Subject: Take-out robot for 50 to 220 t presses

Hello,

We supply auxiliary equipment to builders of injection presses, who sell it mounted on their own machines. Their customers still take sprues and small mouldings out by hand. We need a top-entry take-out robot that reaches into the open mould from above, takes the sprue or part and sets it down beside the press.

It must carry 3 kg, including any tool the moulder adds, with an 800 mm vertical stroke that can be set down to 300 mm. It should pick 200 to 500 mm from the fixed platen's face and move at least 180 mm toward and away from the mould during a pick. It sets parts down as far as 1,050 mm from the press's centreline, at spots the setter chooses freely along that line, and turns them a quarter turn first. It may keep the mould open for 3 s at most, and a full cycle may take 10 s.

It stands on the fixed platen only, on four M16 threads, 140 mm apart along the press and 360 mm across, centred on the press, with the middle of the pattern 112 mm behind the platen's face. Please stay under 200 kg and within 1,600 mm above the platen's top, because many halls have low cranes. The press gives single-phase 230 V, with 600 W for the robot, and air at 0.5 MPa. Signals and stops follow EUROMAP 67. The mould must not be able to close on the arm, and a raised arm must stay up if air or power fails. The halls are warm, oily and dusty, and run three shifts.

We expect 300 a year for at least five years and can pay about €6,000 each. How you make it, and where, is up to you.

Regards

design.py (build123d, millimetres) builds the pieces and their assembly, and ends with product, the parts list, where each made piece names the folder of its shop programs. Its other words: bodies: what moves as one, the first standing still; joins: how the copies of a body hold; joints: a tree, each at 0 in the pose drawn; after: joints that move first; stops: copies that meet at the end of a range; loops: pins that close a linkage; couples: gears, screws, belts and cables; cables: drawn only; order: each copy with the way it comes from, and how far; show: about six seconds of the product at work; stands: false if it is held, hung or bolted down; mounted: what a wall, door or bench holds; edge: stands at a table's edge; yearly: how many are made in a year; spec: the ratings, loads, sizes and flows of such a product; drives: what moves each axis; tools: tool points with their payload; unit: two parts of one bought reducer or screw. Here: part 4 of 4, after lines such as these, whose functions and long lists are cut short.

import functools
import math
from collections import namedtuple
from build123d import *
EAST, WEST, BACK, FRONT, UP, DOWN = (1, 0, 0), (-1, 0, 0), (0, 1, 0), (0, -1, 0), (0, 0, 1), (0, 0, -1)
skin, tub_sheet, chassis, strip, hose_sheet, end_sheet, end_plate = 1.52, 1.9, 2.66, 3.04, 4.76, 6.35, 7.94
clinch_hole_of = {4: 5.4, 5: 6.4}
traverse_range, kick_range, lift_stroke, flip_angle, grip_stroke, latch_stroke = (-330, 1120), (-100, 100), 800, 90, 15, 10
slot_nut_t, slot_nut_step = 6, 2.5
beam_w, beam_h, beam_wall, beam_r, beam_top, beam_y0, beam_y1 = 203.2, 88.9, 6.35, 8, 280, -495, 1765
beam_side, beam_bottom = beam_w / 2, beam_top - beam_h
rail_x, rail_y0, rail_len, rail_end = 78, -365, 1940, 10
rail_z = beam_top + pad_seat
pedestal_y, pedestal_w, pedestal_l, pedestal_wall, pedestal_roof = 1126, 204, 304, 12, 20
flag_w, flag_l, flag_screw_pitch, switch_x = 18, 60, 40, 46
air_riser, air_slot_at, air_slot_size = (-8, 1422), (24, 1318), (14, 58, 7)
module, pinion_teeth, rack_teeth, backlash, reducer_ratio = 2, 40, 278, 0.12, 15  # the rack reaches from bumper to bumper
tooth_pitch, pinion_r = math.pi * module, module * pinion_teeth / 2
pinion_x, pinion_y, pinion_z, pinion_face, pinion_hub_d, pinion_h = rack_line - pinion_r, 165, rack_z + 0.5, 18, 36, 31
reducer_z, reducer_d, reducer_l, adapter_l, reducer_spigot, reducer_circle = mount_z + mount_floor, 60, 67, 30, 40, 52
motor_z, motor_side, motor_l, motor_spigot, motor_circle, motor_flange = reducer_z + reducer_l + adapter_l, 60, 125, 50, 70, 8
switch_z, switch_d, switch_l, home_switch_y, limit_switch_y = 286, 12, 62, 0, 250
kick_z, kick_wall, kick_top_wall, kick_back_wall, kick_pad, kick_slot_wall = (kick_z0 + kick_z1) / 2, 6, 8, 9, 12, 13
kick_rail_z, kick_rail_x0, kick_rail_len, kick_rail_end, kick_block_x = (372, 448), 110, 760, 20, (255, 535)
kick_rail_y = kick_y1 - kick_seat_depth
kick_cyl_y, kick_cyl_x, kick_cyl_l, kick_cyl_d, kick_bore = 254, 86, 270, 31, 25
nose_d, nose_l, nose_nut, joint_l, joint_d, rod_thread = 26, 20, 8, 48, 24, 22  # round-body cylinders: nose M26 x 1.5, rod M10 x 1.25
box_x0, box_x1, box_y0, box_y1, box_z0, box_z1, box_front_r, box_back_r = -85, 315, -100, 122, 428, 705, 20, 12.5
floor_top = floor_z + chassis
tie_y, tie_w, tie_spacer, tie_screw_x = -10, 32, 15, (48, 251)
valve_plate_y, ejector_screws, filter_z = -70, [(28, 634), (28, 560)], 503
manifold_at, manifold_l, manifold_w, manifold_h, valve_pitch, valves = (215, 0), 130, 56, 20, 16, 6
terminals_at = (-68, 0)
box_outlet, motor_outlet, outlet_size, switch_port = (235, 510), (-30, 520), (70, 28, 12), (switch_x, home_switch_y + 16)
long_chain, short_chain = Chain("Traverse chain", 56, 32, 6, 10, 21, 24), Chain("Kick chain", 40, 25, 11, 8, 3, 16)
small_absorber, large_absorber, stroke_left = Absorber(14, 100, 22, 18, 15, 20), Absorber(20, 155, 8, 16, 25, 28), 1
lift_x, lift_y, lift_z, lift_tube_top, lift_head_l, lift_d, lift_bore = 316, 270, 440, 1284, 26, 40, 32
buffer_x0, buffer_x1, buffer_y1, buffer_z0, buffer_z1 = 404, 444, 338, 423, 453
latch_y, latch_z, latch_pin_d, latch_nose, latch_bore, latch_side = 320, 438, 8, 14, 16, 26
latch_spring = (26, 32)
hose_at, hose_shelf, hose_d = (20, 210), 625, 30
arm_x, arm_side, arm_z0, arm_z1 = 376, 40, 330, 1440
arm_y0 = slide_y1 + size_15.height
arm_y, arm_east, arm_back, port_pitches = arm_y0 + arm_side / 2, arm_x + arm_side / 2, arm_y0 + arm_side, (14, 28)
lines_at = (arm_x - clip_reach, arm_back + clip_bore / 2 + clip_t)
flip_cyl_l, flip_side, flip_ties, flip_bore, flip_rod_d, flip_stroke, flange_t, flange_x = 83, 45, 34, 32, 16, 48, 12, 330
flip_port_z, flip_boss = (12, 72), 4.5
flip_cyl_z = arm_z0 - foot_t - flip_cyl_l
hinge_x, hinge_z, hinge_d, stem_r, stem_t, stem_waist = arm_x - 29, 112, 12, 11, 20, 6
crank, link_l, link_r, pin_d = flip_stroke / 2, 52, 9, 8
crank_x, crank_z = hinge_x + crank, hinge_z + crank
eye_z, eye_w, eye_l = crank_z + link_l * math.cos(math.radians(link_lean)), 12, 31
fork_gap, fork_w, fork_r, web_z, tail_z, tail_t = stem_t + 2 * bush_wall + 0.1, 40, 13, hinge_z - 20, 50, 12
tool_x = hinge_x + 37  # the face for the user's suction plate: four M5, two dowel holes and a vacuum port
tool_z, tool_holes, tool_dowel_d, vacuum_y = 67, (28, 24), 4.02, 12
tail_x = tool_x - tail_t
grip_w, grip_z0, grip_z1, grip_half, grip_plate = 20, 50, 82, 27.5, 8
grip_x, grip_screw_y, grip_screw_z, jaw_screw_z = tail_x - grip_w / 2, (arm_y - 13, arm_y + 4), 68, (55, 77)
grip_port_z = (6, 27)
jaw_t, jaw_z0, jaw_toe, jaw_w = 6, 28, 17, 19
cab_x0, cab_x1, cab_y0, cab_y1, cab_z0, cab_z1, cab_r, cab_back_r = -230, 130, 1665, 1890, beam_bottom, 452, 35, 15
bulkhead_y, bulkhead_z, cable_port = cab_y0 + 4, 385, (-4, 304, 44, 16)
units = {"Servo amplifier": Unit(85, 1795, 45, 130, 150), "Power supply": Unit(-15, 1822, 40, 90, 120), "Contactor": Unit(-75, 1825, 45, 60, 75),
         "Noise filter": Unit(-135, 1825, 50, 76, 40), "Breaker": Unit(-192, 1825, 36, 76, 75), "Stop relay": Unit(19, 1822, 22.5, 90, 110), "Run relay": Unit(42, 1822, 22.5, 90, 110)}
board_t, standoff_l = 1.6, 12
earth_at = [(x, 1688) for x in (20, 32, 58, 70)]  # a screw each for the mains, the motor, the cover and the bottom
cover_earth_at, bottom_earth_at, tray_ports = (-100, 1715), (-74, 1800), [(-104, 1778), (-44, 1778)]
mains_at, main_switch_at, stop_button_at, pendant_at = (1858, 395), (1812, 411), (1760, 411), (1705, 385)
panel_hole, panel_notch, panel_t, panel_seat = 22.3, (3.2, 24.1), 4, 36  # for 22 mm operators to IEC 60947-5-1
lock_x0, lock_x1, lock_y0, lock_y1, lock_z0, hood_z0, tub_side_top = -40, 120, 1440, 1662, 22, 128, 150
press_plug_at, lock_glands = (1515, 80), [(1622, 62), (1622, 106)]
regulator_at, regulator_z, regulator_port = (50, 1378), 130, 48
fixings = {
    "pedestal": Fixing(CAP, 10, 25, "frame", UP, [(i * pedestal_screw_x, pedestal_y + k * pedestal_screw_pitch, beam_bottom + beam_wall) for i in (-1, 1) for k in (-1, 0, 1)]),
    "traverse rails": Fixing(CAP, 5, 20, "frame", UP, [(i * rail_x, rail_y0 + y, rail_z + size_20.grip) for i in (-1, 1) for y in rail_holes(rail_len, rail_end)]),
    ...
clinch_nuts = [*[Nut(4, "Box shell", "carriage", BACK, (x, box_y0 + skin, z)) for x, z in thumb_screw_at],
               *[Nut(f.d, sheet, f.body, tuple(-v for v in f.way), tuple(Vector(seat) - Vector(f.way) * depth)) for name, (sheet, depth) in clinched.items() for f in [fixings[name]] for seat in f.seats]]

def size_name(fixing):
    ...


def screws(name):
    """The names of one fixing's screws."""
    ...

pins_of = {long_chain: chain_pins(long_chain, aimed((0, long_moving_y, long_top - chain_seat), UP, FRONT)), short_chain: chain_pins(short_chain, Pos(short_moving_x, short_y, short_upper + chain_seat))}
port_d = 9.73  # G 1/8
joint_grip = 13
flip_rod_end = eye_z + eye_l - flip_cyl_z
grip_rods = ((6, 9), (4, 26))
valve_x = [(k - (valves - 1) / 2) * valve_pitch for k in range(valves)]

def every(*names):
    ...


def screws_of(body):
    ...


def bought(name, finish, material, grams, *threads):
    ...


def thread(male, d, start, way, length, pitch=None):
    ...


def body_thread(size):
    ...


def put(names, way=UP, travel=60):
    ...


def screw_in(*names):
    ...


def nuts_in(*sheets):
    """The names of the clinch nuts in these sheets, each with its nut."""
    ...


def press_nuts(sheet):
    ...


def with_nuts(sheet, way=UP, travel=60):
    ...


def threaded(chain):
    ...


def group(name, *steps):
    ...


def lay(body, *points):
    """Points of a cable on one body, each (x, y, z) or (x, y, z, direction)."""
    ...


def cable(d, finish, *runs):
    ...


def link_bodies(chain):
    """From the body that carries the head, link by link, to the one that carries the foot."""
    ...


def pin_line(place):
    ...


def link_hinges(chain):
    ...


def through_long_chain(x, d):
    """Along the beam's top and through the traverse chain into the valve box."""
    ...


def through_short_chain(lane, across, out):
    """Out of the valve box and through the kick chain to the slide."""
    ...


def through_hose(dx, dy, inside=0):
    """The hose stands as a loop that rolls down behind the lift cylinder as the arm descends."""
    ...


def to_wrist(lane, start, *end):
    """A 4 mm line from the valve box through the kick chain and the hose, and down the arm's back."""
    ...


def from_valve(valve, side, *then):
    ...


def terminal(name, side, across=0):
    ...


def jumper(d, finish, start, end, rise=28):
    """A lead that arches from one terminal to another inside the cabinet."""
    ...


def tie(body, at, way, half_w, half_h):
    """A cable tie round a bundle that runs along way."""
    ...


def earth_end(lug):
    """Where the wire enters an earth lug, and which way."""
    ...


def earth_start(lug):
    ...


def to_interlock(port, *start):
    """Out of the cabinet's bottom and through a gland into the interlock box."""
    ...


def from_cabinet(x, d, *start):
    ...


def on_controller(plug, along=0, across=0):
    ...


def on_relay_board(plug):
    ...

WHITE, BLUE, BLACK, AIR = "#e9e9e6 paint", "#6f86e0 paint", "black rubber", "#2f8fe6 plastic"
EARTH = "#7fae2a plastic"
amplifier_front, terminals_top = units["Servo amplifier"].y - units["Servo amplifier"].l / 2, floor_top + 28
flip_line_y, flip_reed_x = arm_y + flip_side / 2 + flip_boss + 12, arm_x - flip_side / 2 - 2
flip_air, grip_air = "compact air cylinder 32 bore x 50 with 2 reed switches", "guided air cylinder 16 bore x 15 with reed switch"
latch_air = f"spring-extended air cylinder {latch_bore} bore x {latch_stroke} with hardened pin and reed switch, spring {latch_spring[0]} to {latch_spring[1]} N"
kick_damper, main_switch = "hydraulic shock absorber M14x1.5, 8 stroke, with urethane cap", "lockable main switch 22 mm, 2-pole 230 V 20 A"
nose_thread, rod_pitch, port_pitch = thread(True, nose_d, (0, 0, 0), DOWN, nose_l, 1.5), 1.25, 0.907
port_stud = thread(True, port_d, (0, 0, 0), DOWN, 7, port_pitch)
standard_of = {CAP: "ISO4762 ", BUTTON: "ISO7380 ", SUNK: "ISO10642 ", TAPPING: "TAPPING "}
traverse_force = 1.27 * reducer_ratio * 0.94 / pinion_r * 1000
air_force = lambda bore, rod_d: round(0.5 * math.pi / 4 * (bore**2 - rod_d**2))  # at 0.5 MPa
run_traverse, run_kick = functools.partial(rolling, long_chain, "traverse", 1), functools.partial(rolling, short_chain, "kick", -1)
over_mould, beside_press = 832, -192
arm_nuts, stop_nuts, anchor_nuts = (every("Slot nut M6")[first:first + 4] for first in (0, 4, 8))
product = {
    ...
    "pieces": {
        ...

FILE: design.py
        "Nose nut": bought("cylinder nose nut M26x1.5", "zinc steel", "steel", 22, thread(False, nose_d, (0, 0, 0), UP, nose_nut, 1.5)),
        "Floating joint": bought("floating joint M10x1.25", "blackened steel", "steel", 110, thread(True, 10, (0, 0, 0), DOWN, 24, rod_pitch), thread(False, 10, (0, 0, joint_l), DOWN, joint_grip + 2, rod_pitch)),
        "Rod nut": {"bought": "ISO4035 M10x1.25"},
        "Speed controller": bought("elbow speed controller G1/8, meter-out", "white plastic", "brass", 25, port_stud),
        "Exhaust valve": bought("one-way exhaust throttle (meter-out speed controller) with elbow stem G1/8", "white plastic", "brass", 60, port_stud),
        "Elbow": bought("push-in elbow M5 for 4 mm tube", "nickel", "brass", 4, thread(True, 5, (0, 0, 0), DOWN, 3.5)),
        "Kick absorber": bought(kick_damper, "blackened steel", "steel", 75, body_thread(small_absorber)),
        "Kick absorber cap": bought(kick_damper, "#a8502c plastic", "TPU", 4),
        "Kick absorber nut": {"bought": "ISO4035 M14x1.5"},
        "Lift absorber": bought("hydraulic shock absorber M20x1.5, 50 stroke, 60 J", "blackened steel", "steel", 290, body_thread(large_absorber)),
        **{name: bought(f"self-locking stop collar M{size.d}x1.5 for a shock absorber", "blackened steel", "steel", grams, thread(False, size.d, (0, 0, face), UP, size.collar, 1.5))
           for name, size, face, grams in (("Kick collar", small_absorber, small_absorber.cap, 20), ("Lift collar", large_absorber, 0, 62))},
        "Lift absorber nut": {"bought": "ISO4035 M20x1.5"},
        "Latch cylinder": bought(latch_air, "aluminium", "aluminium", 75, thread(True, latch_nose, (0, 0, 0), DOWN, 12, 1.5), thread(False, 5, (0, latch_side / 2, 12), FRONT, 4)),
        "Latch pin": bought(latch_air, "steel", "steel", 34),
        "Flip cylinder": bought(flip_air, "aluminium", "aluminium", 300, *[thread(False, port_d, (0, flip_side / 2 + flip_boss, z), FRONT, 8, port_pitch) for z in flip_port_z]),
        "Flip rod": bought(flip_air, "chrome", "steel", 135, thread(False, 8, (0, 0, flip_rod_end), UP, 13)),
        "Rod eye": bought("rod end M8 male, 8 bore, maintenance-free", "zinc steel", "steel", 38, thread(True, 8, (0, 0, 17), UP, eye_l - 6)),
        "Eye nut": {"bought": "ISO4035 M8"},
        "Bush": bought("self-lubricating flanged bronze bush 12 x 14 x 9", "bronze", "bronze", 4),
        "Link bush": bought("self-lubricating flanged bronze bush 8 x 10 x 9", "bronze", "bronze", 3),
        "Stop bolt": {"bought": "ISO4017 M6x16"},
        "Stop nut": {"bought": "ISO4035 M6"},
        "Hinge clip": {"bought": "DIN6799 9"},
        "Pin clip": {"bought": "DIN6799 6"},
        "Grip cylinder": bought(grip_air, "#3a342c aluminium", "aluminium", 70, *[thread(False, 5, (-grip_w / 2, grip_screw_y[1] - arm_y, z), EAST, 4) for z in grip_port_z],
                                *[thread(False, 3, (0, -grip_half, z - grip_z0), BACK, 5) for z in jaw_screw_z]),
        "Grip rod": bought(grip_air, "#55524c steel", "steel", 22, *[thread(False, 3, (0, grip_half, z - grip_z0), FRONT, 5) for z in jaw_screw_z]),
        "Filter regulator": bought("air filter and regulator with shut-off and gauge, 0.5 MPa", "#d8d8d4 paint", "aluminium", 420, *[thread(False, 4, (-20, k * 14, 0), EAST, 9) for k in (-1, 1)]),
        "Valve manifold": bought("manifold of six solenoid valves 24 V 1 W with pressure switch: two 5/3 with closed centre, three 5/2 with two coils, one 5/2 with spring", "#c9c9c4 plastic", "aluminium", 950),
        "Vacuum ejector": bought("vacuum ejector with silencer and vacuum switch 24 V", "aluminium", "aluminium", 300,
                                 *[thread(False, 4, (0, 0, z - ejector_screws[1][1]), BACK, 9) for _, z in ejector_screws]),
        "Vacuum filter": bought("in-line vacuum filter with clip", "white plastic", "PC", 35),
        "Hose fitting": bought("fitting M20x1.5 for corrugated hose", "black plastic", "PA6", 22, thread(True, 20, (0, 0, 0), DOWN, 11, 1.5)),
        "Hose nut": bought("gland lock nut M20x1.5", "black plastic", "PA6", 3, thread(False, 20, (0, 0, 0), UP, 6, 1.5)),
        "Servo amplifier": bought("servo amplifier 200 V 400 W 2.8 A, 8.5 A peak, with dynamic brake and safe torque off", "black plastic", "aluminium", 1000),
        "Power supply": bought("power supply 230 V to 24 V 4 A 100 W", "aluminium", "aluminium", 520),
        "Contactor": bought("contactor 2-pole 230 V 9 A with mirror contact, coil 24 V", "grey plastic", "PA6", 300),
        "Noise filter": bought("mains noise filter 250 V 10 A", "zinc steel", "steel", 260),
        "Breaker": bought("circuit breaker 2-pole 230 V 6 A", "white plastic", "PA6", 220),
        "Stop relay": bought("two-channel safety relay 24 V, 4 guided contacts 6 A", "yellow plastic", "PA6", 190),
        "Run relay": bought("two-channel safety relay 24 V with monitored reset, 3 guided contacts 6 A", "yellow plastic", "PA6", 190),
        "Main switch": bought(main_switch, "black plastic", "PA6", 80, thread(True, 22, (0, 0, -panel_t), UP, panel_t + 8, 1)),
        "Main switch handle": bought(main_switch, "red plastic", "PA6", 25, thread(False, 22, (0, 0, 0), UP, 9, 1)),
        "Stop button": bought("emergency stop button 22 mm, 2 break contacts 24 V 6 A", "red plastic", "PA6", 55, thread(True, 22, (0, 0, 0), DOWN, 15, 1)),
        "Button nut": bought("lock ring M22x1 for the stop button", "black plastic", "PA6", 3, thread(False, 22, (0, 0, 0), UP, 6, 1)),
        "Pendant socket": bought("round socket M20, 14 pins, 24 V, for the pendant", "nickel", "brass", 40, thread(True, 20, (0, 0, 0), DOWN, 10, 1.5)),
        "Press plug": bought("bulkhead connector, 50 pins, for the press interface", "grey paint", "aluminium", 310),
        "Terminal block": bought("double-deck terminal block, 2 x 16 ways, 24 V", "grey plastic", "PA6", 60),
        "Earth lug": bought("ring terminal M5 for the earth wire", "tin", "copper", 2),
        "Toothed washer": bought("toothed lock washer DIN 6798 A 5.3", "zinc steel", "spring steel", 0.2),
        "Small grommet": bought("rubber grommet for a 12 mm hole", BLACK, "rubber EPDM", 0.5),
        "Large grommet": bought("rubber grommet for a 15 mm hole", BLACK, "rubber EPDM", 0.7),
        "Port grommet": bought("rubber grommet 44 x 16", BLACK, "rubber EPDM", 1.5),
        "Outlet grommet": bought("rubber grommet 70 x 28", BLACK, "rubber EPDM", 2),
        "Proximity switch": bought("inductive proximity switch M12 24 V, 4 mm range", "nickel", "brass", 25, thread(True, switch_d, (0, 0, 0), UP, switch_l - 5, 1)),
        "Switch nut": {"bought": "ISO4035 M12x1"},
        "Cable gland": {"bought": "GLAND M16", "finish": "black plastic"},
        "Gland nut": {"bought": "ISO4035 M16x1.5"},
        "Standoff": {"bought": f"STANDOFF M3x{standoff_l}"},
        **{f"Clinch nut M{d}": {"bought": f"CLINCH M{d}"} for d in clinch_hole_of},
        "Earth nut": {"bought": "ISO4032 M5"},
        "Slot grommet": bought("rubber grommet 14 x 58", BLACK, "rubber EPDM", 2),
        "Thumb screw": bought("thumb screw M4x8", "white plastic", "steel", 3, thread(True, 4, (0, 0, 0), DOWN, 8)),
        "Hole plug": bought("push-in hole plug 9 mm", "white plastic", "LDPE", 1),
        "Access plug": bought("push-in hole plug 18 mm", "white plastic", "LDPE", 3),
        "Slot cover": bought("flush cover strip for slot 8, 250 long", "white plastic", "PP", 4),
        "Line clip": bought("P-clip 14 mm", "black plastic", "PA6", 1.5),
        "Guard spacer": bought("spacer 5.3 x 10 x 10", "zinc steel", "steel", 4),
        "Tie spacer": bought("hex spacer M4x15 male-female", "zinc steel", "steel", 5, thread(True, 4, (0, 0, 0), DOWN, 6), thread(False, 4, (0, 0, tie_spacer), DOWN, 9)),
        "Slot nut M6": bought("T-slot nut M6 for slot 8", "zinc steel", "steel", 14, thread(False, 6, (0, 0, -slot_nut_step), UP, slot_nut_step + slot_nut_t)),
        **{size_name(f): {"bought": standard_of[f.kind] + size_name(f).split()[-1]} for f in fixings.values()},
    },

    "bodies": {
        "frame": ["Pedestal-1"],
        "carriage": [*every("Traverse block", "Carriage plate", "Buffer plate", "Motor mount", "Reducer", "Servo motor", "Pinion guard", "Switch bracket", "Proximity switch", "Switch nut", "Root bracket", "Kick beam",
                            "Root cover", "Kick rail", "Tip cover", "Tip cap", "Kick guard", "Guard spacer", "Hole plug", "Kick stop", "Slot cover", "Cylinder anchor", "Kick cylinder", "Chain anchor", "Box floor",
                            "Box end plate", "Tie strap", "Tie spacer", "Box shell", "Box cap front", "Box cap rear", "Chart cover", "Thumb screw", "Shell tab", "Chain bracket", "Valve plate",
                            "Vacuum ejector", "Vacuum filter", "Valve manifold", "Terminal block", "Outlet grommet", "Traverse chain head", "Kick chain foot"), "Small grommet-5", "Nose nut-1", "Speed controller-1", "Speed controller-2",
                     "Dowel-1", "Dowel-2", *stop_nuts, *anchor_nuts, *nuts_in("Box shell", "Box floor", "Valve plate", "Chain bracket"), *screws_of("carriage")],
        "pinion": [*every("Pinion", "Key", "Set screw", "End washer", "Reducer output"), *screws_of("pinion")],
        "rotor": every("Servo rotor", "Reducer input"),
        "slide": [*every("Kick block", "Kick rod", "Slide plate", "Striker plate", "Kick absorber", "Kick absorber cap", "Kick collar", "Kick absorber nut", "Rod lug", "Lift mount", "Lift cylinder", "Lift cylinder head", "Exhaust valve",
                         "Absorber block", "Lift absorber", "Lift collar", "Lift absorber nut", "Latch cylinder", "Hose bracket", "Chain carrier", "Kick chain head", "Arm block"),
                  "Floating joint-1", "Rod nut-1", "Nose nut-2", "Speed controller-3", "Hose fitting-1", "Hose nut-1", "Elbow-4", *nuts_in("Chain carrier"), *screws_of("slide")],
        "latch": ["Latch pin-1"],
        "arm": [*every("Arm", "Arm rail", "Latch strip", "Depth stop", "Hose shelf", "Line clip", "Arm head", "Arm foot", "Lift rod", "Flip cylinder", "Wrist flange", "Wrist stem", "Bush"),
                "Floating joint-2", "Rod nut-2", "Rod nut-3", "Hose fitting-2", "Hose nut-2", "Speed controller-4", "Speed controller-5", "Stop bolt-1", "Stop nut-1", *arm_nuts, *screws_of("arm")],
        "flip piston": every("Flip rod", "Rod eye", "Eye nut"),
        "link": ["Flip link-1", "Eye pin-1", "Pin clip-2", *every("Link bush")],
        "wrist": [*every("Flip fork", "Hinge pin", "Hinge clip", "Crank pin", "Grip cylinder"), "Pin clip-1", "Jaw-1", "Stop bolt-2", "Stop nut-2", *every("Elbow")[:3], *screws_of("wrist")],
        "jaw": ["Grip rod-1", "Jaw-2", *screws_of("jaw")],
        **{body: [link] for chain in pins_of for body, link in zip(link_bodies(chain)[1:], every(f"{chain.name} link"))},
    },
    "joins": [
        ["Shell tab-1", "Box shell-1", "weld"],  # spot welds
        *[[name, "Traverse beam-1", "weld"] for name in every("Rail pad", "Rack ledge")],  # stitch welds
        *[[name, f"{nut.sheet}-1", "press"] for name, nut in nuts_in(*[nut.sheet for nut in clinch_nuts]).items()],
        *[[name, "Cabinet tray-1" if k < 6 else "Interlock tub-1", "press"] for k, name in enumerate(every("Standoff"))],
        *[[name, "Carriage plate-1" if k < 2 else "Pedestal-1", "press"] for k, name in enumerate(every("Dowel"))],
        *[[name, "Kick beam-1", "snap"] for name in every("Hole plug", "Slot cover")],
        *[[name, "Traverse beam-1", "snap"] for name in every("Access plug")],
        *[[name, f"{wall}-1", "press"] for name, wall in zip(every("Small grommet", "Large grommet", "Port grommet", "Outlet grommet", "Slot grommet"),
                                                             ("Cabinet tray", "Cabinet tray", "Cabinet bottom", "Cabinet bottom", "Box floor", "Traverse beam", "Cabinet tray", "Box floor", "Box floor", "Traverse beam"))],
        *[[name, "Wrist stem-1", "press"] for name in every("Bush")],
        *[[name, "Flip link-1", "press"] for name in every("Link bush", "Eye pin")],
        *[[name, "Flip fork-1", "press"] for name in every("Hinge pin", "Crank pin")],
    ],
    "joints": [
        {"name": "traverse", "type": "slide", "on": "frame", "moves": "carriage", "at": [rail_x, pinion_y, rail_z + 10], "axis": BACK, "range": traverse_range},
        {"name": "pinion", "type": "hinge", "on": "carriage", "moves": "pinion", "at": [pinion_x, pinion_y, reducer_z], "axis": UP},
        {"name": "rotor", "type": "hinge", "on": "carriage", "moves": "rotor", "at": [pinion_x, pinion_y, motor_z], "axis": UP},
        {"name": "kick", "type": "slide", "on": "carriage", "moves": "slide", "at": [arm_x, kick_rail_y + 8, kick_rail_z[1]], "axis": EAST, "range": kick_range},
        {"name": "latch", "type": "slide", "on": "slide", "moves": "latch", "at": [buffer_x1, latch_y, latch_z], "axis": EAST, "range": [0, latch_stroke]},
        {"name": "descent", "type": "slide", "on": "slide", "moves": "arm", "at": [arm_x, arm_y0 - 8, latch_z], "axis": DOWN, "range": [0, lift_stroke], "after": {"latch": latch_stroke}},
        {"name": "flip", "type": "hinge", "on": "arm", "moves": "wrist", "at": [hinge_x, arm_y, hinge_z], "axis": BACK, "range": [0, flip_angle]},
        {"name": "link", "type": "hinge", "on": "wrist", "moves": "link", "at": [crank_x, arm_y, crank_z], "axis": BACK},
        {"name": "flip stroke", "type": "slide", "on": "arm", "moves": "flip piston", "at": [arm_x, arm_y, flip_cyl_z], "axis": DOWN, "range": [0, flip_stroke]},
        {"name": "grip", "type": "slide", "on": "wrist", "moves": "jaw", "at": [grip_x, arm_y, grip_z0 + grip_rods[0][1]], "axis": BACK, "range": [0, grip_stroke]},
        *link_hinges(long_chain),
        *link_hinges(short_chain),
    ],
    "stops": [
        {"joint": "kick", "at": kick_range[1], "between": ["Kick absorber cap-1", "Kick stop-1"]},
        {"joint": "kick", "at": kick_range[0], "between": ["Kick absorber cap-2", "Kick stop-2"]},
        {"joint": "descent", "at": 0, "between": ["Arm foot-1", "Lift collar-1"]},
        {"joint": "descent", "at": lift_stroke, "between": ["Depth stop-1", "Lift collar-2"]},
        {"joint": "flip", "at": 0, "between": ["Flip link-1", "Stop bolt-1"]},
        {"joint": "flip", "at": flip_angle, "between": ["Stop bolt-2", "Wrist stem-1"]},
    ],
    "loops": [{"between": ["link", "flip piston"], "at": [arm_x, arm_y, eye_z], "axis": BACK}, *[{"between": link_bodies(chain)[-2:], **pin_line(pins[-1])} for chain, pins in pins_of.items()]],
    "couples": [
        {"follows": "pinion", "drive": "traverse", "ratio": -math.degrees(1 / pinion_r), "between": ["Pinion-1", "Rack-1"]},
        {"follows": "rotor", "drive": "pinion", "ratio": reducer_ratio, "between": ["Reducer input-1", "Reducer output-1"], "unit": True},
    ],
    "drives": [
        # The amplifier's torque limit, 2.3 times the rated torque, spares the reducer.
        {"joint": "traverse", "by": ["Servo motor-1", "Servo rotor-1"], "rated": round(traverse_force), "peak": round(2.3 * traverse_force), "speed": round(3000 / 60 / reducer_ratio * 2 * math.pi * pinion_r), "brake": False},
        {"joint": "kick", "by": ["Kick cylinder-1", "Kick rod-1"], "rated": air_force(kick_bore, 10), "peak": air_force(kick_bore, 0), "speed": 400},
        # The air drives have no brakes: closed valves hold them at a stop, and the latch pin holds the raised arm when the air is off.
        {"joint": "descent", "by": ["Lift cylinder-1", "Lift rod-1"], "rated": air_force(lift_bore, 12), "peak": air_force(lift_bore, 0), "speed": 1600},
        {"joint": "latch", "by": ["Latch cylinder-1", "Latch pin-1"], "rated": air_force(latch_bore, latch_pin_d) - latch_spring[1], "peak": air_force(latch_bore, latch_pin_d) - latch_spring[0], "speed": 100},
        {"joint": "flip", "by": ["Flip cylinder-1", "Flip rod-1"], "rated": round(air_force(flip_bore, flip_rod_d) * crank / 1000, 1), "peak": round(air_force(flip_bore, 0) * crank / 1000, 1), "speed": 225},
        {"joint": "grip", "by": ["Grip cylinder-1", "Grip rod-1"], "rated": air_force(16, 6), "peak": air_force(16, 0), "speed": 100},
    ],
    "tools": [{"on": "Flip fork-1", "at": [grip_x, arm_y, jaw_z0 + jaw_toe / 2], "payload_kg": 3}],
    # Supply rails
    #   230 V 6 A: gland > main switch > breaker > noise filter > contactor > servo amplifier; noise filter > power supply. Mains, motor, cover and bottom have an earth screw each on the tray.
    #   24 V 4 A from the power supply: both safety relays, the controller board and from it the relay board. The run relay switches 24 V RUN for the contactor's coil and the valves.
    #   Air 0.5 MPa: filter regulator > 8 mm tube through the traverse chain > manifold. Each port of kick, lift and flip has a meter-out throttle.
    # Loads
    #   Servo motor 2.8 A, 6.4 A peak at the torque limit: amplifier, 8 mm cable. Its encoder: amplifier, 6 mm cable. The level axis has no holding brake.
    #   Eleven valve coils, 42 mA each: transistors on the controller board, 10 mm cable to the terminal block. With the coils off, the valves of kick and descent shut both ports,
    #   so that these axes stand; those of flip, grip and ejector stay put, so that the part is kept; the latch's returns by spring.
    #   Thirteen inputs, through the same cable: home, overtravel (which also stops the amplifier), beside the press, both ends of kick, descent and flip, latch drawn, jaws empty, vacuum, air pressure. A fourteenth reads 24 V RUN.
    # Stops, wired in two channels past the processor, to EUROMAP 67
    #   Stop relay: the buttons on the cabinet and on the pendant. Two of its contacts stop the press, and two lie in the run relay's channels.
    #   Run relay: these, the press's stop, and the press's gate or the pendant's enabling switch. It cuts 24 V RUN and the amplifier's torque, and closes again only on the pendant's
    #   reset button, in series with the contactor's mirror contact. The hand-held pendant is a controller of its own, and is left out: its 14-pin socket has its supply, line, stop, enabling switch and reset.
    #   Relay board: the press may close its mould only through a relay that the switches "arm up" or "beside the press" pull in by themselves.
    "cables": [
        cable(8, BLACK, from_cabinet(-16, 8, (78, amplifier_front, 400, FRONT), (50, 1695, 400, WEST), (-16, 1716, 350, DOWN)), through_long_chain(-16, 8),
              lay("carriage", (-40, 20, 515), (motor_outlet[0] - 24, box_y1, motor_outlet[1], BACK), (-110, 195, 535), (pinion_x - 10, pinion_y + 38, motor_z + 160, (-1, 0, -1)), (pinion_x - 10, pinion_y + 38, motor_z + 90, DOWN))),
        cable(6, BLACK, from_cabinet(-8, 6, (90, amplifier_front, 370, FRONT), (55, 1702, 370, WEST), (-8, 1706, 338, DOWN)), through_long_chain(-8, 6),
              lay("carriage", (-30, 20, 515), (motor_outlet[0] - 14, box_y1, motor_outlet[1], BACK), (-95, 198, 535), (pinion_x + 32, pinion_y + 38, motor_z + 152, WEST), (pinion_x + 9, pinion_y + 38, motor_z + 120, DOWN))),
        cable(10, BLACK, from_cabinet(2, 10, (*on_controller("valves"), UP), (-30, 1742, 345, EAST), (2, 1722, 318, (0, -1, -1))), through_long_chain(2, 10),
              lay("carriage", (-8, -25, 500), (-38, 0, 506, WEST), (terminals_at[0], terminals_at[1], terminals_top, DOWN))),
        jumper(6, BLACK, on_controller("switches"), on_controller("valves", 0, -12), 40),
        cable(8, BLACK, lay("frame", (-150, 1380, 8, EAST), (-50, 1345, 90), (regulator_at[0] - 20, regulator_at[1] - regulator_port, regulator_z, EAST))),  # from the works' air
        cable(8, BLACK, lay("frame", (regulator_at[0] - 20, regulator_at[1] + regulator_port, regulator_z, WEST), (*air_riser, beam_bottom - 15, UP), (*air_riser, beam_bottom + 30, UP), (*air_slot_at, beam_top - 3, (0, -2, 1)), (air_slot_at[0] - 2, air_slot_at[1] - 28, beam_top + 7, (-1, -4, 0))),
              through_long_chain(air_riser[0], 8), lay("carriage", (30, -25, 488), (80, 0, 455), (manifold_at[0] - manifold_l / 2 - 12, manifold_at[1], floor_top + manifold_h / 2, EAST))),
        cable(hose_d, "#2a2a2c plastic", through_hose(0, 0)),
        tie("slide", (147, 226, 834), (3, 1, 3), 11, 9), tie("frame", (-5, bulkhead_y - 12, cable_port[1]), FRONT, 19, 8),
        cable(8, AIR, from_valve(5, -1), through_short_chain(0, -11, -2), lay("slide", (170, 175, 598), (107, 215, 659, UP), (111, 220, 751), (144, 230, 831), (215, 255, 943), (284, 285, 1063),
                                                                                (lift_x, lift_y + 34, lift_tube_top - 107, UP))),
        cable(8, AIR, from_valve(5, 1), through_short_chain(1, -2.5, -2), lay("slide", (160, 185, 604), (96, 203, 661, UP), (92, 208, 732), (112, 215, 797), (151, 222, 837), (204, 250, 857), (243, 285, 840), (274, 312, 809),
                                                                                 (lift_x, 322, 720), (lift_x, lift_y + 33, lift_z + 36, DOWN))),
        # The kick cylinder's tubes and switch leads hang in bows that let it slide out to its farthest setting.
        cable(6, AIR, from_valve(0, 1, (60, 65, 535), (motor_outlet[0] + 25, box_y1, motor_outlet[1], BACK), (-20, 200, 500), (-30, 290, 470), (20, 330, 450, EAST), (kick_cyl_x - 46, 214, 462, FRONT),
                                 (kick_cyl_x - 14, kick_cyl_y - 22, kick_z + 29, BACK))),
        cable(6, AIR, from_valve(0, -1, (60, 75, 535), (motor_outlet[0] + 12, box_y1, motor_outlet[1], BACK), (-60, 180, 500), (-130, 222, 470), (kick_cyl_x - kick_cyl_l + 14, 216, kick_z + 42, (0, 0.3, -1)),
                                 (kick_cyl_x - kick_cyl_l + 14, kick_cyl_y - 22, kick_z + 29, BACK))),
        to_wrist(3, from_valve(4, -1), lay("arm", (arm_x - 42, flip_line_y, flip_cyl_z + 45, DOWN), (arm_x - 22, flip_line_y, flip_cyl_z + flip_port_z[0], EAST))),
        to_wrist(0, from_valve(4, 1), lay("arm", (arm_x, flip_line_y, flip_cyl_z + flip_port_z[1] + 22, DOWN))),
        *[to_wrist(lane, from_valve(3, side), lay("arm", (lines_at[0] + 3 * side, arm_y + 52, 300, DOWN), (hinge_x + 3 * side, arm_y + 56, 170, DOWN)), lay("wrist", (tail_x - grip_w - 7.5, grip_screw_y[1] + 14, grip_z0 + z, FRONT)))
          for lane, side, z in ((1, 1, grip_port_z[0]), (2, -1, grip_port_z[1]))],
        to_wrist(5, lay("carriage", (134, valve_plate_y - 14, filter_z, EAST), (165, -50, 530), (205, 40, 540)), lay("arm", (lines_at[0] + 2, arm_y + 46, 310, DOWN), (arm_x - 10, arm_y + 62, 190, DOWN)),
                 lay("wrist", (tool_x - tail_t / 2, arm_y + fork_w / 2 + 7.5, tool_z + 14, DOWN))),
        to_wrist(4, lay("carriage", (terminals_at[0], 20, terminals_top, UP), (0, 60, 490), (150, 85, 500)), lay("arm", (arm_x - 25, arm_y + 29, 315, DOWN), (flip_reed_x, arm_y + 3, flip_cyl_z + 66, FRONT))),
        cable(2.5, BLACK, lay("arm", (flip_reed_x, arm_y + 3, flip_cyl_z + 58, BACK), (flip_reed_x, arm_y + 16, flip_cyl_z + 43, DOWN), (flip_reed_x, arm_y + 3, flip_cyl_z + 28, FRONT))),
        cable(2.5, BLACK, lay("arm", (flip_reed_x, arm_y + 3, flip_cyl_z + 16, BACK), (arm_x - 34, arm_y + 34, 225, DOWN), (hinge_x - 4, arm_y + 48, 160, DOWN)), lay("wrist", (grip_x - 6.5, arm_y + 30, grip_z1 + 2, FRONT), (grip_x - 6.5, arm_y + 2, grip_z1 + 2, FRONT))),
        cable(4, AIR, from_valve(2, 1), through_short_chain(8, 5, -2),
              lay("slide", (250, 180, 596), (290, 222, 580, EAST), (440, 226, 575, EAST), (496, 290, 510), (496, latch_y, latch_z + 36, DOWN), (buffer_x1 + 26, latch_y, latch_z + latch_side / 2 + 7.5, WEST))),
        cable(4, BLACK, lay("carriage", (terminals_at[0], 12, terminals_top, UP), (0, 52, 490), (150, 78, 508)), through_short_chain(9, 11, -2),
              lay("slide", (255, 200, 596), (280, 282, 560), (lift_x - 8, lift_y + 25, lift_z + 70, DOWN), (lift_x - 4, lift_y + 24, lift_z + 50, EAST))),
        cable(2.5, BLACK, lay("slide", (lift_x, lift_y + 24, lift_z + 59, UP), (lift_x, lift_y + 23, 800, UP), (lift_x, lift_y + 24, lift_tube_top - 59, UP))),
        cable(2.5, BLACK, lay("slide", (lift_x + 4, lift_y + 24, lift_z + 50, EAST), (lift_x + 26, lift_y + 4, 540), (lift_x + 36, 228, 566, EAST), (440, 230, 566, EAST), (480, 286, 490), (buffer_x1 + 34, latch_y, latch_z - latch_side / 2 - 24, BACK),
                              (buffer_x1 + 27, latch_y + 3, latch_z - latch_side / 2 - 4, UP))),
        cable(6, BLACK, from_valve(1, -1, (150, 20, 520), (100, -40, 512), (ejector_screws[0][0] + 55, valve_plate_y + chassis + 11, ejector_screws[1][1] - 20, UP))),
        cable(6, BLACK, lay("carriage", (ejector_screws[0][0] + 30, valve_plate_y + chassis + 11, ejector_screws[1][1] - 20, DOWN), (46, -56, 528, WEST), (27, -64, 521, FRONT), (28, -84, 512), (42, valve_plate_y - 14, filter_z, EAST))),
        cable(6, BLACK, lay("carriage", (terminals_at[0], -14, terminals_top, UP), (0, 20, 480), (manifold_at[0] + valve_x[0] - 7.5, 34, floor_top + manifold_h + 15, EAST))),
        cable(4, BLACK, lay("carriage", (terminals_at[0], -22, terminals_top, UP), (-20, -25, 560), (ejector_screws[0][0] + 10, valve_plate_y + chassis + 22, 600, FRONT))),
        *[cable(4, BLACK, lay("carriage", (terminals_at[0] + 8, y, terminals_top, UP), (motor_outlet[0] + x, 80, 515), (motor_outlet[0] + x, box_y1, motor_outlet[1] - 6, BACK), (motor_outlet[0] + x, 190, 495), *end))
          for x, y, end in ((-4, 26, [(-46, 218, 400), (-switch_x, limit_switch_y - 12, 378), (-switch_x, limit_switch_y, switch_z + switch_l, DOWN)]),
                            (7, 2, [(-14, 220, 400), (switch_x - 20, limit_switch_y - 12, 376), (switch_x, limit_switch_y, switch_z + switch_l, DOWN)]),
                            (2, 18, [(-50, 270, 465), (-30, 310, 450, EAST), (kick_cyl_x - 59, kick_cyl_y, kick_z + 20, EAST)]),
                            (-9, 10, [(-90, 235, 465), (kick_cyl_x - kick_cyl_l + 59, kick_cyl_y, kick_z + 20, WEST)]))],
        cable(4, BLACK, lay("carriage", (terminals_at[0] + 8, -26, terminals_top, UP), (0, -12, 480), (*switch_port, floor_top, DOWN), (switch_x, home_switch_y, switch_z + switch_l, DOWN))),
        cable(8, BLACK, lay("frame", (cab_x0 - 30, *mains_at, EAST), (cab_x0 + 40, *mains_at, EAST), (cab_x0 + 82, 1840, 408, FRONT), (cab_x0 + 50, main_switch_at[0] + 6, main_switch_at[1] + 6, WEST))),
        *[cable(2.5, colour, lay("frame", (cab_x0 + 50, main_switch_at[0] + lead, main_switch_at[1] - 12, EAST), (cab_x0 + 62, 1836, 380 + lead, BACK), (*terminal("Breaker", 1, lead), DOWN)))
          for colour, lead in (("brown plastic", -5), ("blue plastic", 5))],
        cable(3, EARTH, lay("frame", (cab_x0 + 8, mains_at[0], mains_at[1] - 3, EAST), (-150, 1866, 378), (-90, 1830, 395), (-48, 1770, 380, FRONT), (earth_at[1][0], 1735, 310, DOWN), earth_end(1))),
        cable(2.5, EARTH, from_cabinet(8.5, 2.5, earth_start(0), (earth_at[0][0] - 2, 1722, 296, UP), (12, 1708, 306, FRONT)), through_long_chain(8.5, 2.5),
              lay("carriage", (-20, 20, 515), (motor_outlet[0] - 20, box_y1, motor_outlet[1] + 7, BACK), (-100, 190, 545), (pinion_x + 40, pinion_y + 20, motor_z + 110, DOWN), (pinion_x + 30, pinion_y, motor_z + 40, WEST))),
        cable(2.5, EARTH, lay("frame", earth_start(3), (earth_at[3][0], 1718, 305, UP), (52, 1718, 350), (20, 1745, 400, WEST), (-60, 1750, 380, WEST), (-100, 1765, 430, UP), earth_end(4))),
        cable(2.5, EARTH, lay("frame", earth_start(2), (earth_at[2][0] - 4, 1735, 300), (0, 1752, 310, WEST), (tray_ports[1][0] + 3.4, tray_ports[1][1], beam_top + 6, DOWN), (tray_ports[1][0] + 3.4, tray_ports[1][1], beam_top - 10, DOWN),
                              (-60, 1834, 225), earth_end(5))),
        *[jumper(2.5, colour, terminal(a, side_a, lead), terminal(b, side_b, lead + shift), rise) for colour, lead in (("brown plastic", -5), ("blue plastic", 5))
          for a, side_a, b, side_b, shift, rise in (("Breaker", -1, "Noise filter", -1, 0, 34), ("Noise filter", 1, "Contactor", 1, 0, 34), ("Noise filter", 1, "Power supply", 1, 0, 44), ("Contactor", -1, "Servo amplifier", -1, 0, 26))],
        *[jumper(2, colour, terminal("Power supply", -1, lead), on_controller("supply", lead / 2)) for colour, lead in (("red plastic", -5), ("black plastic", 5))],
        jumper(4, BLACK, on_controller("contactor"), terminal("Contactor", -1, 15)),
        jumper(4, BLACK, terminal("Power supply", -1, 14), terminal("Stop relay", -1, -6), 20),
        jumper(5, BLACK, terminal("Stop relay", 1), terminal("Run relay", 1), 24),
        jumper(4, BLACK, terminal("Run relay", -1, -6), on_controller("run"), 48),
        jumper(4, BLACK, terminal("Run relay", 1, 7), terminal("Servo amplifier", 1), 16),
        jumper(3, BLACK, terminal("Run relay", 1, -7), terminal("Contactor", 1, 15), 50),
        cable(5, BLACK, lay("frame", (*on_controller("amplifier"), UP), (-40, 1700, 420), (50, 1700, 425), (85, amplifier_front, 420, BACK))),
        cable(4, BLACK, lay("frame", (cab_x0 + 45, *stop_button_at, EAST), (-30, 1762, 425, EAST), (*terminal("Stop relay", -1), DOWN))),
        cable(5, BLACK, lay("frame", (cab_x0 + 24, pendant_at[0], pendant_at[1] + 3, EAST), (-30, 1740, 412, EAST), (*terminal("Stop relay", -1, 6), DOWN))),
        cable(4, BLACK, lay("frame", (cab_x0 + 24, pendant_at[0], pendant_at[1] - 3, EAST), (-186, 1698, 355, DOWN), (*on_controller("pendant"), DOWN))),
        cable(7, BLACK, to_interlock(0, (*on_controller("relays"), UP), (-135, 1768, 335, EAST)), lay("frame", (*on_relay_board("controller"), DOWN))),
        cable(6, BLACK, to_interlock(1, (*terminal("Run relay", -1, 3), UP), (20, 1760, 425, WEST), (tray_ports[1][0], 1768, 370, DOWN)),
              lay("frame", (20, 1570, 100, FRONT), (lock_x0 + skin + 14, press_plug_at[0] + 24, press_plug_at[1], WEST))),
        cable(7, BLACK, lay("frame", (*on_relay_board("press"), UP), (12, press_plug_at[0], press_plug_at[1], WEST), (lock_x0 + skin + 14, *press_plug_at, WEST))),
    ],
    "order": [
        put("Pedestal-1"), put(["Dowel-3", "Dowel-4"], UP, 20), group("beam", put("Traverse beam-1"), put(every("Rail pad")), put("Rack ledge-1", WEST)), put("@beam"),
        put(screws("pedestal"), UP, 120), put(every("Access plug"), UP, 12),
        put(every("Traverse rail")), *screw_in("traverse rails"),
        put(["Traverse block-2", "Traverse block-4"], FRONT, 780), put(["Traverse block-1", "Traverse block-3"], FRONT, 630),
        put("Rack-1"), *screw_in("rack"),
        group("near stop", put("Traverse stop-1"), put("Bumper-1", BACK, 10)), group("far stop", put("Traverse stop-2"), put("Bumper-2", FRONT, 10)),
        put("@near stop"), put("@far stop"), put(every("Flag", "Zone flag")), *screw_in("stops", "flags", "zone flag"),
        group("beam cap", put("Beam cap-1"), *with_nuts("Cap bracket", BACK, 90), {"put": screws("cap bracket"), "from": BACK, "travel": 130}),
        put("@beam cap", FRONT), *screw_in("end cap 1", "end cap 2"), put("Chain tray-1"), *screw_in("chain tray"),
        put("Large grommet-1", DOWN, 10), put("Slot grommet-1", UP, 10), put("Regulator bracket-1", DOWN), *screw_in("regulator bracket"), put("Filter regulator-1", EAST, 80), *screw_in("regulator"), put("Pendant holder-1", EAST), *screw_in("pendant holder"),
        group("carriage", put("Carriage plate-1"), put(["Dowel-1", "Dowel-2"], UP, 20), put(every("Buffer plate")), *screw_in("buffer plate 1", "buffer plate 2"), put("Motor mount-1", DOWN), *screw_in("motor mount"),
              put(every("Reducer", "Reducer output", "Reducer input"), UP, 100), *screw_in("reducer"), put("Key-1", EAST, 20), put("Pinion-1", DOWN), put("End washer-1", DOWN, 10), *screw_in("pinion"), put("Set screw-1", EAST, 12),
              put(every("Servo motor", "Servo rotor")), *screw_in("motor"), put("Pinion guard-1", WEST, 90), *screw_in("pinion guard 1", "pinion guard 2"),
              put("Switch bracket-1", FRONT), *screw_in("switch bracket"), put(every("Proximity switch"), UP, 70), put(every("Switch nut"))),
        put("@carriage", UP, 120), *screw_in("traverse blocks"),
        put("Root bracket-1"), *screw_in("root front", "root back"),
        group("kick beam", put("Kick beam-1"), put(every("Kick rail"), BACK), *screw_in("kick rails"), put(["Kick block-1", "Kick block-3"], EAST, 720), put(["Kick block-2", "Kick block-4"], EAST, 440),
              *[put(name, WEST, 760) for name in (*stop_nuts[:2], *stop_nuts[:1:-1], *anchor_nuts[::-1])], put("Slot cover-1", UP, 10),
              put("Root cover-1", WEST), *screw_in("root cover"), put(every("Hole plug"), FRONT, 12), put("Tip cap-1", EAST), put("Tip cover-1", UP, 130), *screw_in("tip 1", "tip 2"),
              put(every("Guard spacer"), DOWN), put("Kick guard-1", DOWN), *screw_in("kick guard"), put(every("Kick stop")), *screw_in("kick stops"), put("Chain anchor-1")),
        put("@kick beam", UP, 180), *screw_in("kick beam"),
        group("slide", put("Slide plate-1"), put(every("Arm block"), BACK), *screw_in("arm blocks"), put("Absorber block-1", BACK), *screw_in("absorber block"),
              put("Lift absorber-1", DOWN, 190), put("Lift absorber-2", UP, 190), put("Lift absorber nut-1", DOWN, 110), put("Lift absorber nut-2", UP, 110), put("Lift collar-1", DOWN, 30), put("Lift collar-2", UP, 30),
              put("Striker plate-1", FRONT), *screw_in("striker"), put("Kick absorber-1", EAST, 220), put("Kick absorber-2", WEST, 280),
              put("Kick absorber nut-1", EAST, 170), put("Kick absorber nut-2", WEST, 230), put("Kick collar-1", EAST, 30), put("Kick collar-2", WEST, 30), put("Kick absorber cap-1", EAST, 30), put("Kick absorber cap-2", WEST, 30),
              *with_nuts("Chain carrier", FRONT), *screw_in("chain carrier"),
              put("Rod lug-1", BACK), *screw_in("rod lug"), put("Floating joint-1", WEST, 80), put("Lift mount-1", BACK), *screw_in("lift mount"),
              put("Hose bracket-1", BACK, 80), *screw_in("hose bracket"), put("Hose fitting-1"), put("Hose nut-1", DOWN, 20)),
        put("@slide", BACK, 150), *screw_in("kick blocks"),
        group("kick cylinder", put("Cylinder anchor-1"), put(every("Kick cylinder", "Kick rod"), WEST, 220), put("Nose nut-1", EAST, 160), put("Rod nut-1", EAST, 30), put(["Speed controller-1", "Speed controller-2"], UP, 20)),
        {"put": ["@kick cylinder"], "path": [[-25, 0, 0], [0, 120, 0]]}, *screw_in("anchor"),
        group("arm", put("Arm-1"), put("Arm rail-1", FRONT), *screw_in("arm rail"), *[put(name, UP, 120) for name in arm_nuts], put("Latch strip-1", EAST), *screw_in("latch strip"),
              put("Depth stop-1", EAST), *screw_in("depth stop"), put("Arm head-1"), *screw_in("arm head")),
        put("@arm", UP, 400), put(every("Hose shelf", "Line clip"), BACK), *screw_in("hose shelf", "line clips"), put("Hose fitting-2"), put("Hose nut-2", DOWN, 20),
        put(every("Latch cylinder", "Latch pin"), EAST, 70), put("Elbow-4", UP, 15),
        put(every("Lift cylinder", "Lift cylinder head", "Lift rod"), UP, 1100), put("Nose nut-2", DOWN, 100), put("Rod nut-2", DOWN, 60), put("Floating joint-2", DOWN),
        put(["Speed controller-3", "Exhaust valve-1"], BACK, 20), put("Arm foot-1", DOWN), *screw_in("arm foot"), put("Rod nut-3", DOWN, 20),
        group("wrist", put("Wrist stem-1"), put("Bush-1", FRONT, 15), put("Bush-2", BACK, 15), group("upper stop", put("Stop bolt-1"), put("Stop nut-1", WEST, 20)), put("@upper stop", EAST, 20),
              put("Wrist flange-1"), *screw_in("stem"), put(every("Flip cylinder", "Flip rod")),
              group("rod eye", put("Rod eye-1"), put("Eye nut-1", UP, 20)), put("@rod eye", DOWN, 130),
              put(["Speed controller-4", "Speed controller-5"], BACK, 15)),
        put("@wrist", DOWN), *screw_in("wrist ties"),
        group("link", put("Flip link-1"), put("Link bush-1", FRONT, 15), put("Link bush-2", BACK, 15)), put("@link", EAST), put("Eye pin-1", FRONT, 30), put("Pin clip-2", EAST, 30),
        group("gripper", put("Flip fork-1"), group("lower stop", put("Stop bolt-2"), put("Stop nut-2", DOWN, 20)), put("@lower stop", UP, 20), put(every("Grip cylinder", "Grip rod"), DOWN), *screw_in("gripper"),
              put("Jaw-1", FRONT), put("Jaw-2", BACK), *screw_in("fixed jaw", "moving jaw"), put(["Elbow-1", "Elbow-2"], WEST, 15), put("Elbow-3", BACK, 15)),
        put("@gripper", DOWN), put(["Hinge pin-1", "Crank pin-1"], FRONT, 50), put("Hinge clip-1", DOWN, 30), put("Pin clip-1", EAST, 20),
        *with_nuts("Box floor"), *screw_in("box floor"), put("Small grommet-5", UP, 10), put(every("Outlet grommet"), FRONT, 10), put("Box end plate-1", EAST, 20), put("Box end plate-2", WEST, 20), *screw_in("box end 1", "box end 2"),
        *with_nuts("Chain bracket"), put("Valve manifold-1"), put("Terminal block-1"), *with_nuts("Valve plate"), *screw_in("chain bracket", "manifold", "terminals", "valve plate"),
        put("Vacuum ejector-1", BACK), put("Vacuum filter-1", FRONT), *screw_in("ejector", "filter"), put("Tie strap-1"), *screw_in("tie strap 1", "tie strap 2"), put(every("Tie spacer"), UP, 15),
        *threaded(long_chain), *screw_in("long chain foot"), put(screws("long chain head"), DOWN, 50), put(every("Cable saddle")), *screw_in("cable saddles"),
        *threaded(short_chain), {"put": screws("short chain foot"), "path": [[0, 0, 40], [0, -60, 0]]}, *screw_in("short chain head"),
        group("shell", put("Box shell-1"), put("Shell tab-1", FRONT, 20), *press_nuts("Box shell"), put("Chart cover-1", FRONT, 20), put(every("Thumb screw"), FRONT, 15)),
        put("@shell", UP, 300), *screw_in("shell front", "shell back", "shell top"), put("Box cap front-1", EAST, 50), put("Box cap rear-1", WEST, 50), *screw_in("cap 1", "cap 2", "cap sides"),
        group("tray", put("Cabinet tray-1"), *press_nuts("Cabinet tray"), put(every("Standoff")[:6], DOWN, 20), put(every("Small grommet")[:2], UP, 10), put("Port grommet-1", FRONT, 10)), put("@tray"), *screw_in("cabinet tray"),
        put("Cabinet end-1", EAST), put("Cabinet service end-1", WEST), *screw_in("cabinet end 1", "cabinet end 2"),
        put([*every(*units), *every("Earth lug")[:4]], UP, 200), put(every("Toothed washer")[:4], UP, 200), *screw_in("units", "earth"), put("Controller board-1", UP, 200), *screw_in("controller"),
        put("Main switch-1", EAST), put(["Cable gland-1", "Stop button-1", "Pendant socket-1", "Main switch handle-1"], WEST), put("Button nut-1", EAST, 45),
        group("bottom", put("Cabinet bottom-1"), *screw_in("bottom earth"), *[put(name, UP, 15) for name in ("Toothed washer-6", "Earth lug-6", "Earth nut-2")], put(every("Small grommet")[2:4], DOWN, 10)),
        put("@bottom", DOWN), *screw_in("cabinet bottom"),
        group("cover", put("Cabinet cover-1"), *screw_in("cover earth"), *[put(name, DOWN, 15) for name in ("Toothed washer-5", "Earth lug-5", "Earth nut-1")]), put("@cover", UP, 300), *screw_in("cabinet top", "cabinet front", "cabinet back"),
        put("Interlock hood-1", DOWN), *screw_in("hood"),
        group("interlock", put("Interlock tub-1"), *press_nuts("Interlock tub"), put(every("Standoff")[6:], DOWN, 20), put("Relay board-1", UP, 180), *screw_in("relay board"), put(["Press plug-1", "Cable gland-2", "Cable gland-3"], WEST, 30), *screw_in("press plug"), put(every("Gland nut"), EAST, 15)),
        put("@interlock", DOWN, 80), *screw_in("tub 1", "tub 2"),
    ],
    "show": [
        *run_traverse(0, over_mould, 1.3, latch=(0, latch_stroke), grip=(0, grip_stroke)),
        *run_kick(0, kick_range[0], 0.3),
        {"move": {"descent": lift_stroke}, "seconds": 0.7},
        *run_kick(*kick_range, 0.5),  # toward the mould's moving half
        {"move": {"grip": 4}, "seconds": 0.2},  # it takes the sprue
        *run_kick(kick_range[1], kick_range[0], 0.5),
        {"move": {"descent": 0}, "seconds": 0.7},
        *run_traverse(over_mould, beside_press, 1.6, flip=(0, flip_angle)),
        {"move": {"descent": lift_stroke}, "seconds": 0.7},
        {"move": {"grip": grip_stroke}, "seconds": 0.2},
        {"move": {"descent": 0, "flip": 0}, "seconds": 0.7},
        *run_kick(kick_range[0], 0, 0.3),
        *run_traverse(beside_press, 0, 0.4, latch=(latch_stroke, 0), grip=(grip_stroke, 0)),
    ],
    "stands": False,
    "mounted": ["Pedestal-1"],
    "edge": [1, 0, pedestal_w / 2 + 10],
    "spec": {"grams": 175000, "volts": 230, "watts": 600, "loads": [{"on": "Flip fork-1", "newtons": 30, "way": DOWN, "at": [grip_x, arm_y, jaw_z0 + jaw_toe / 2]}]},
}
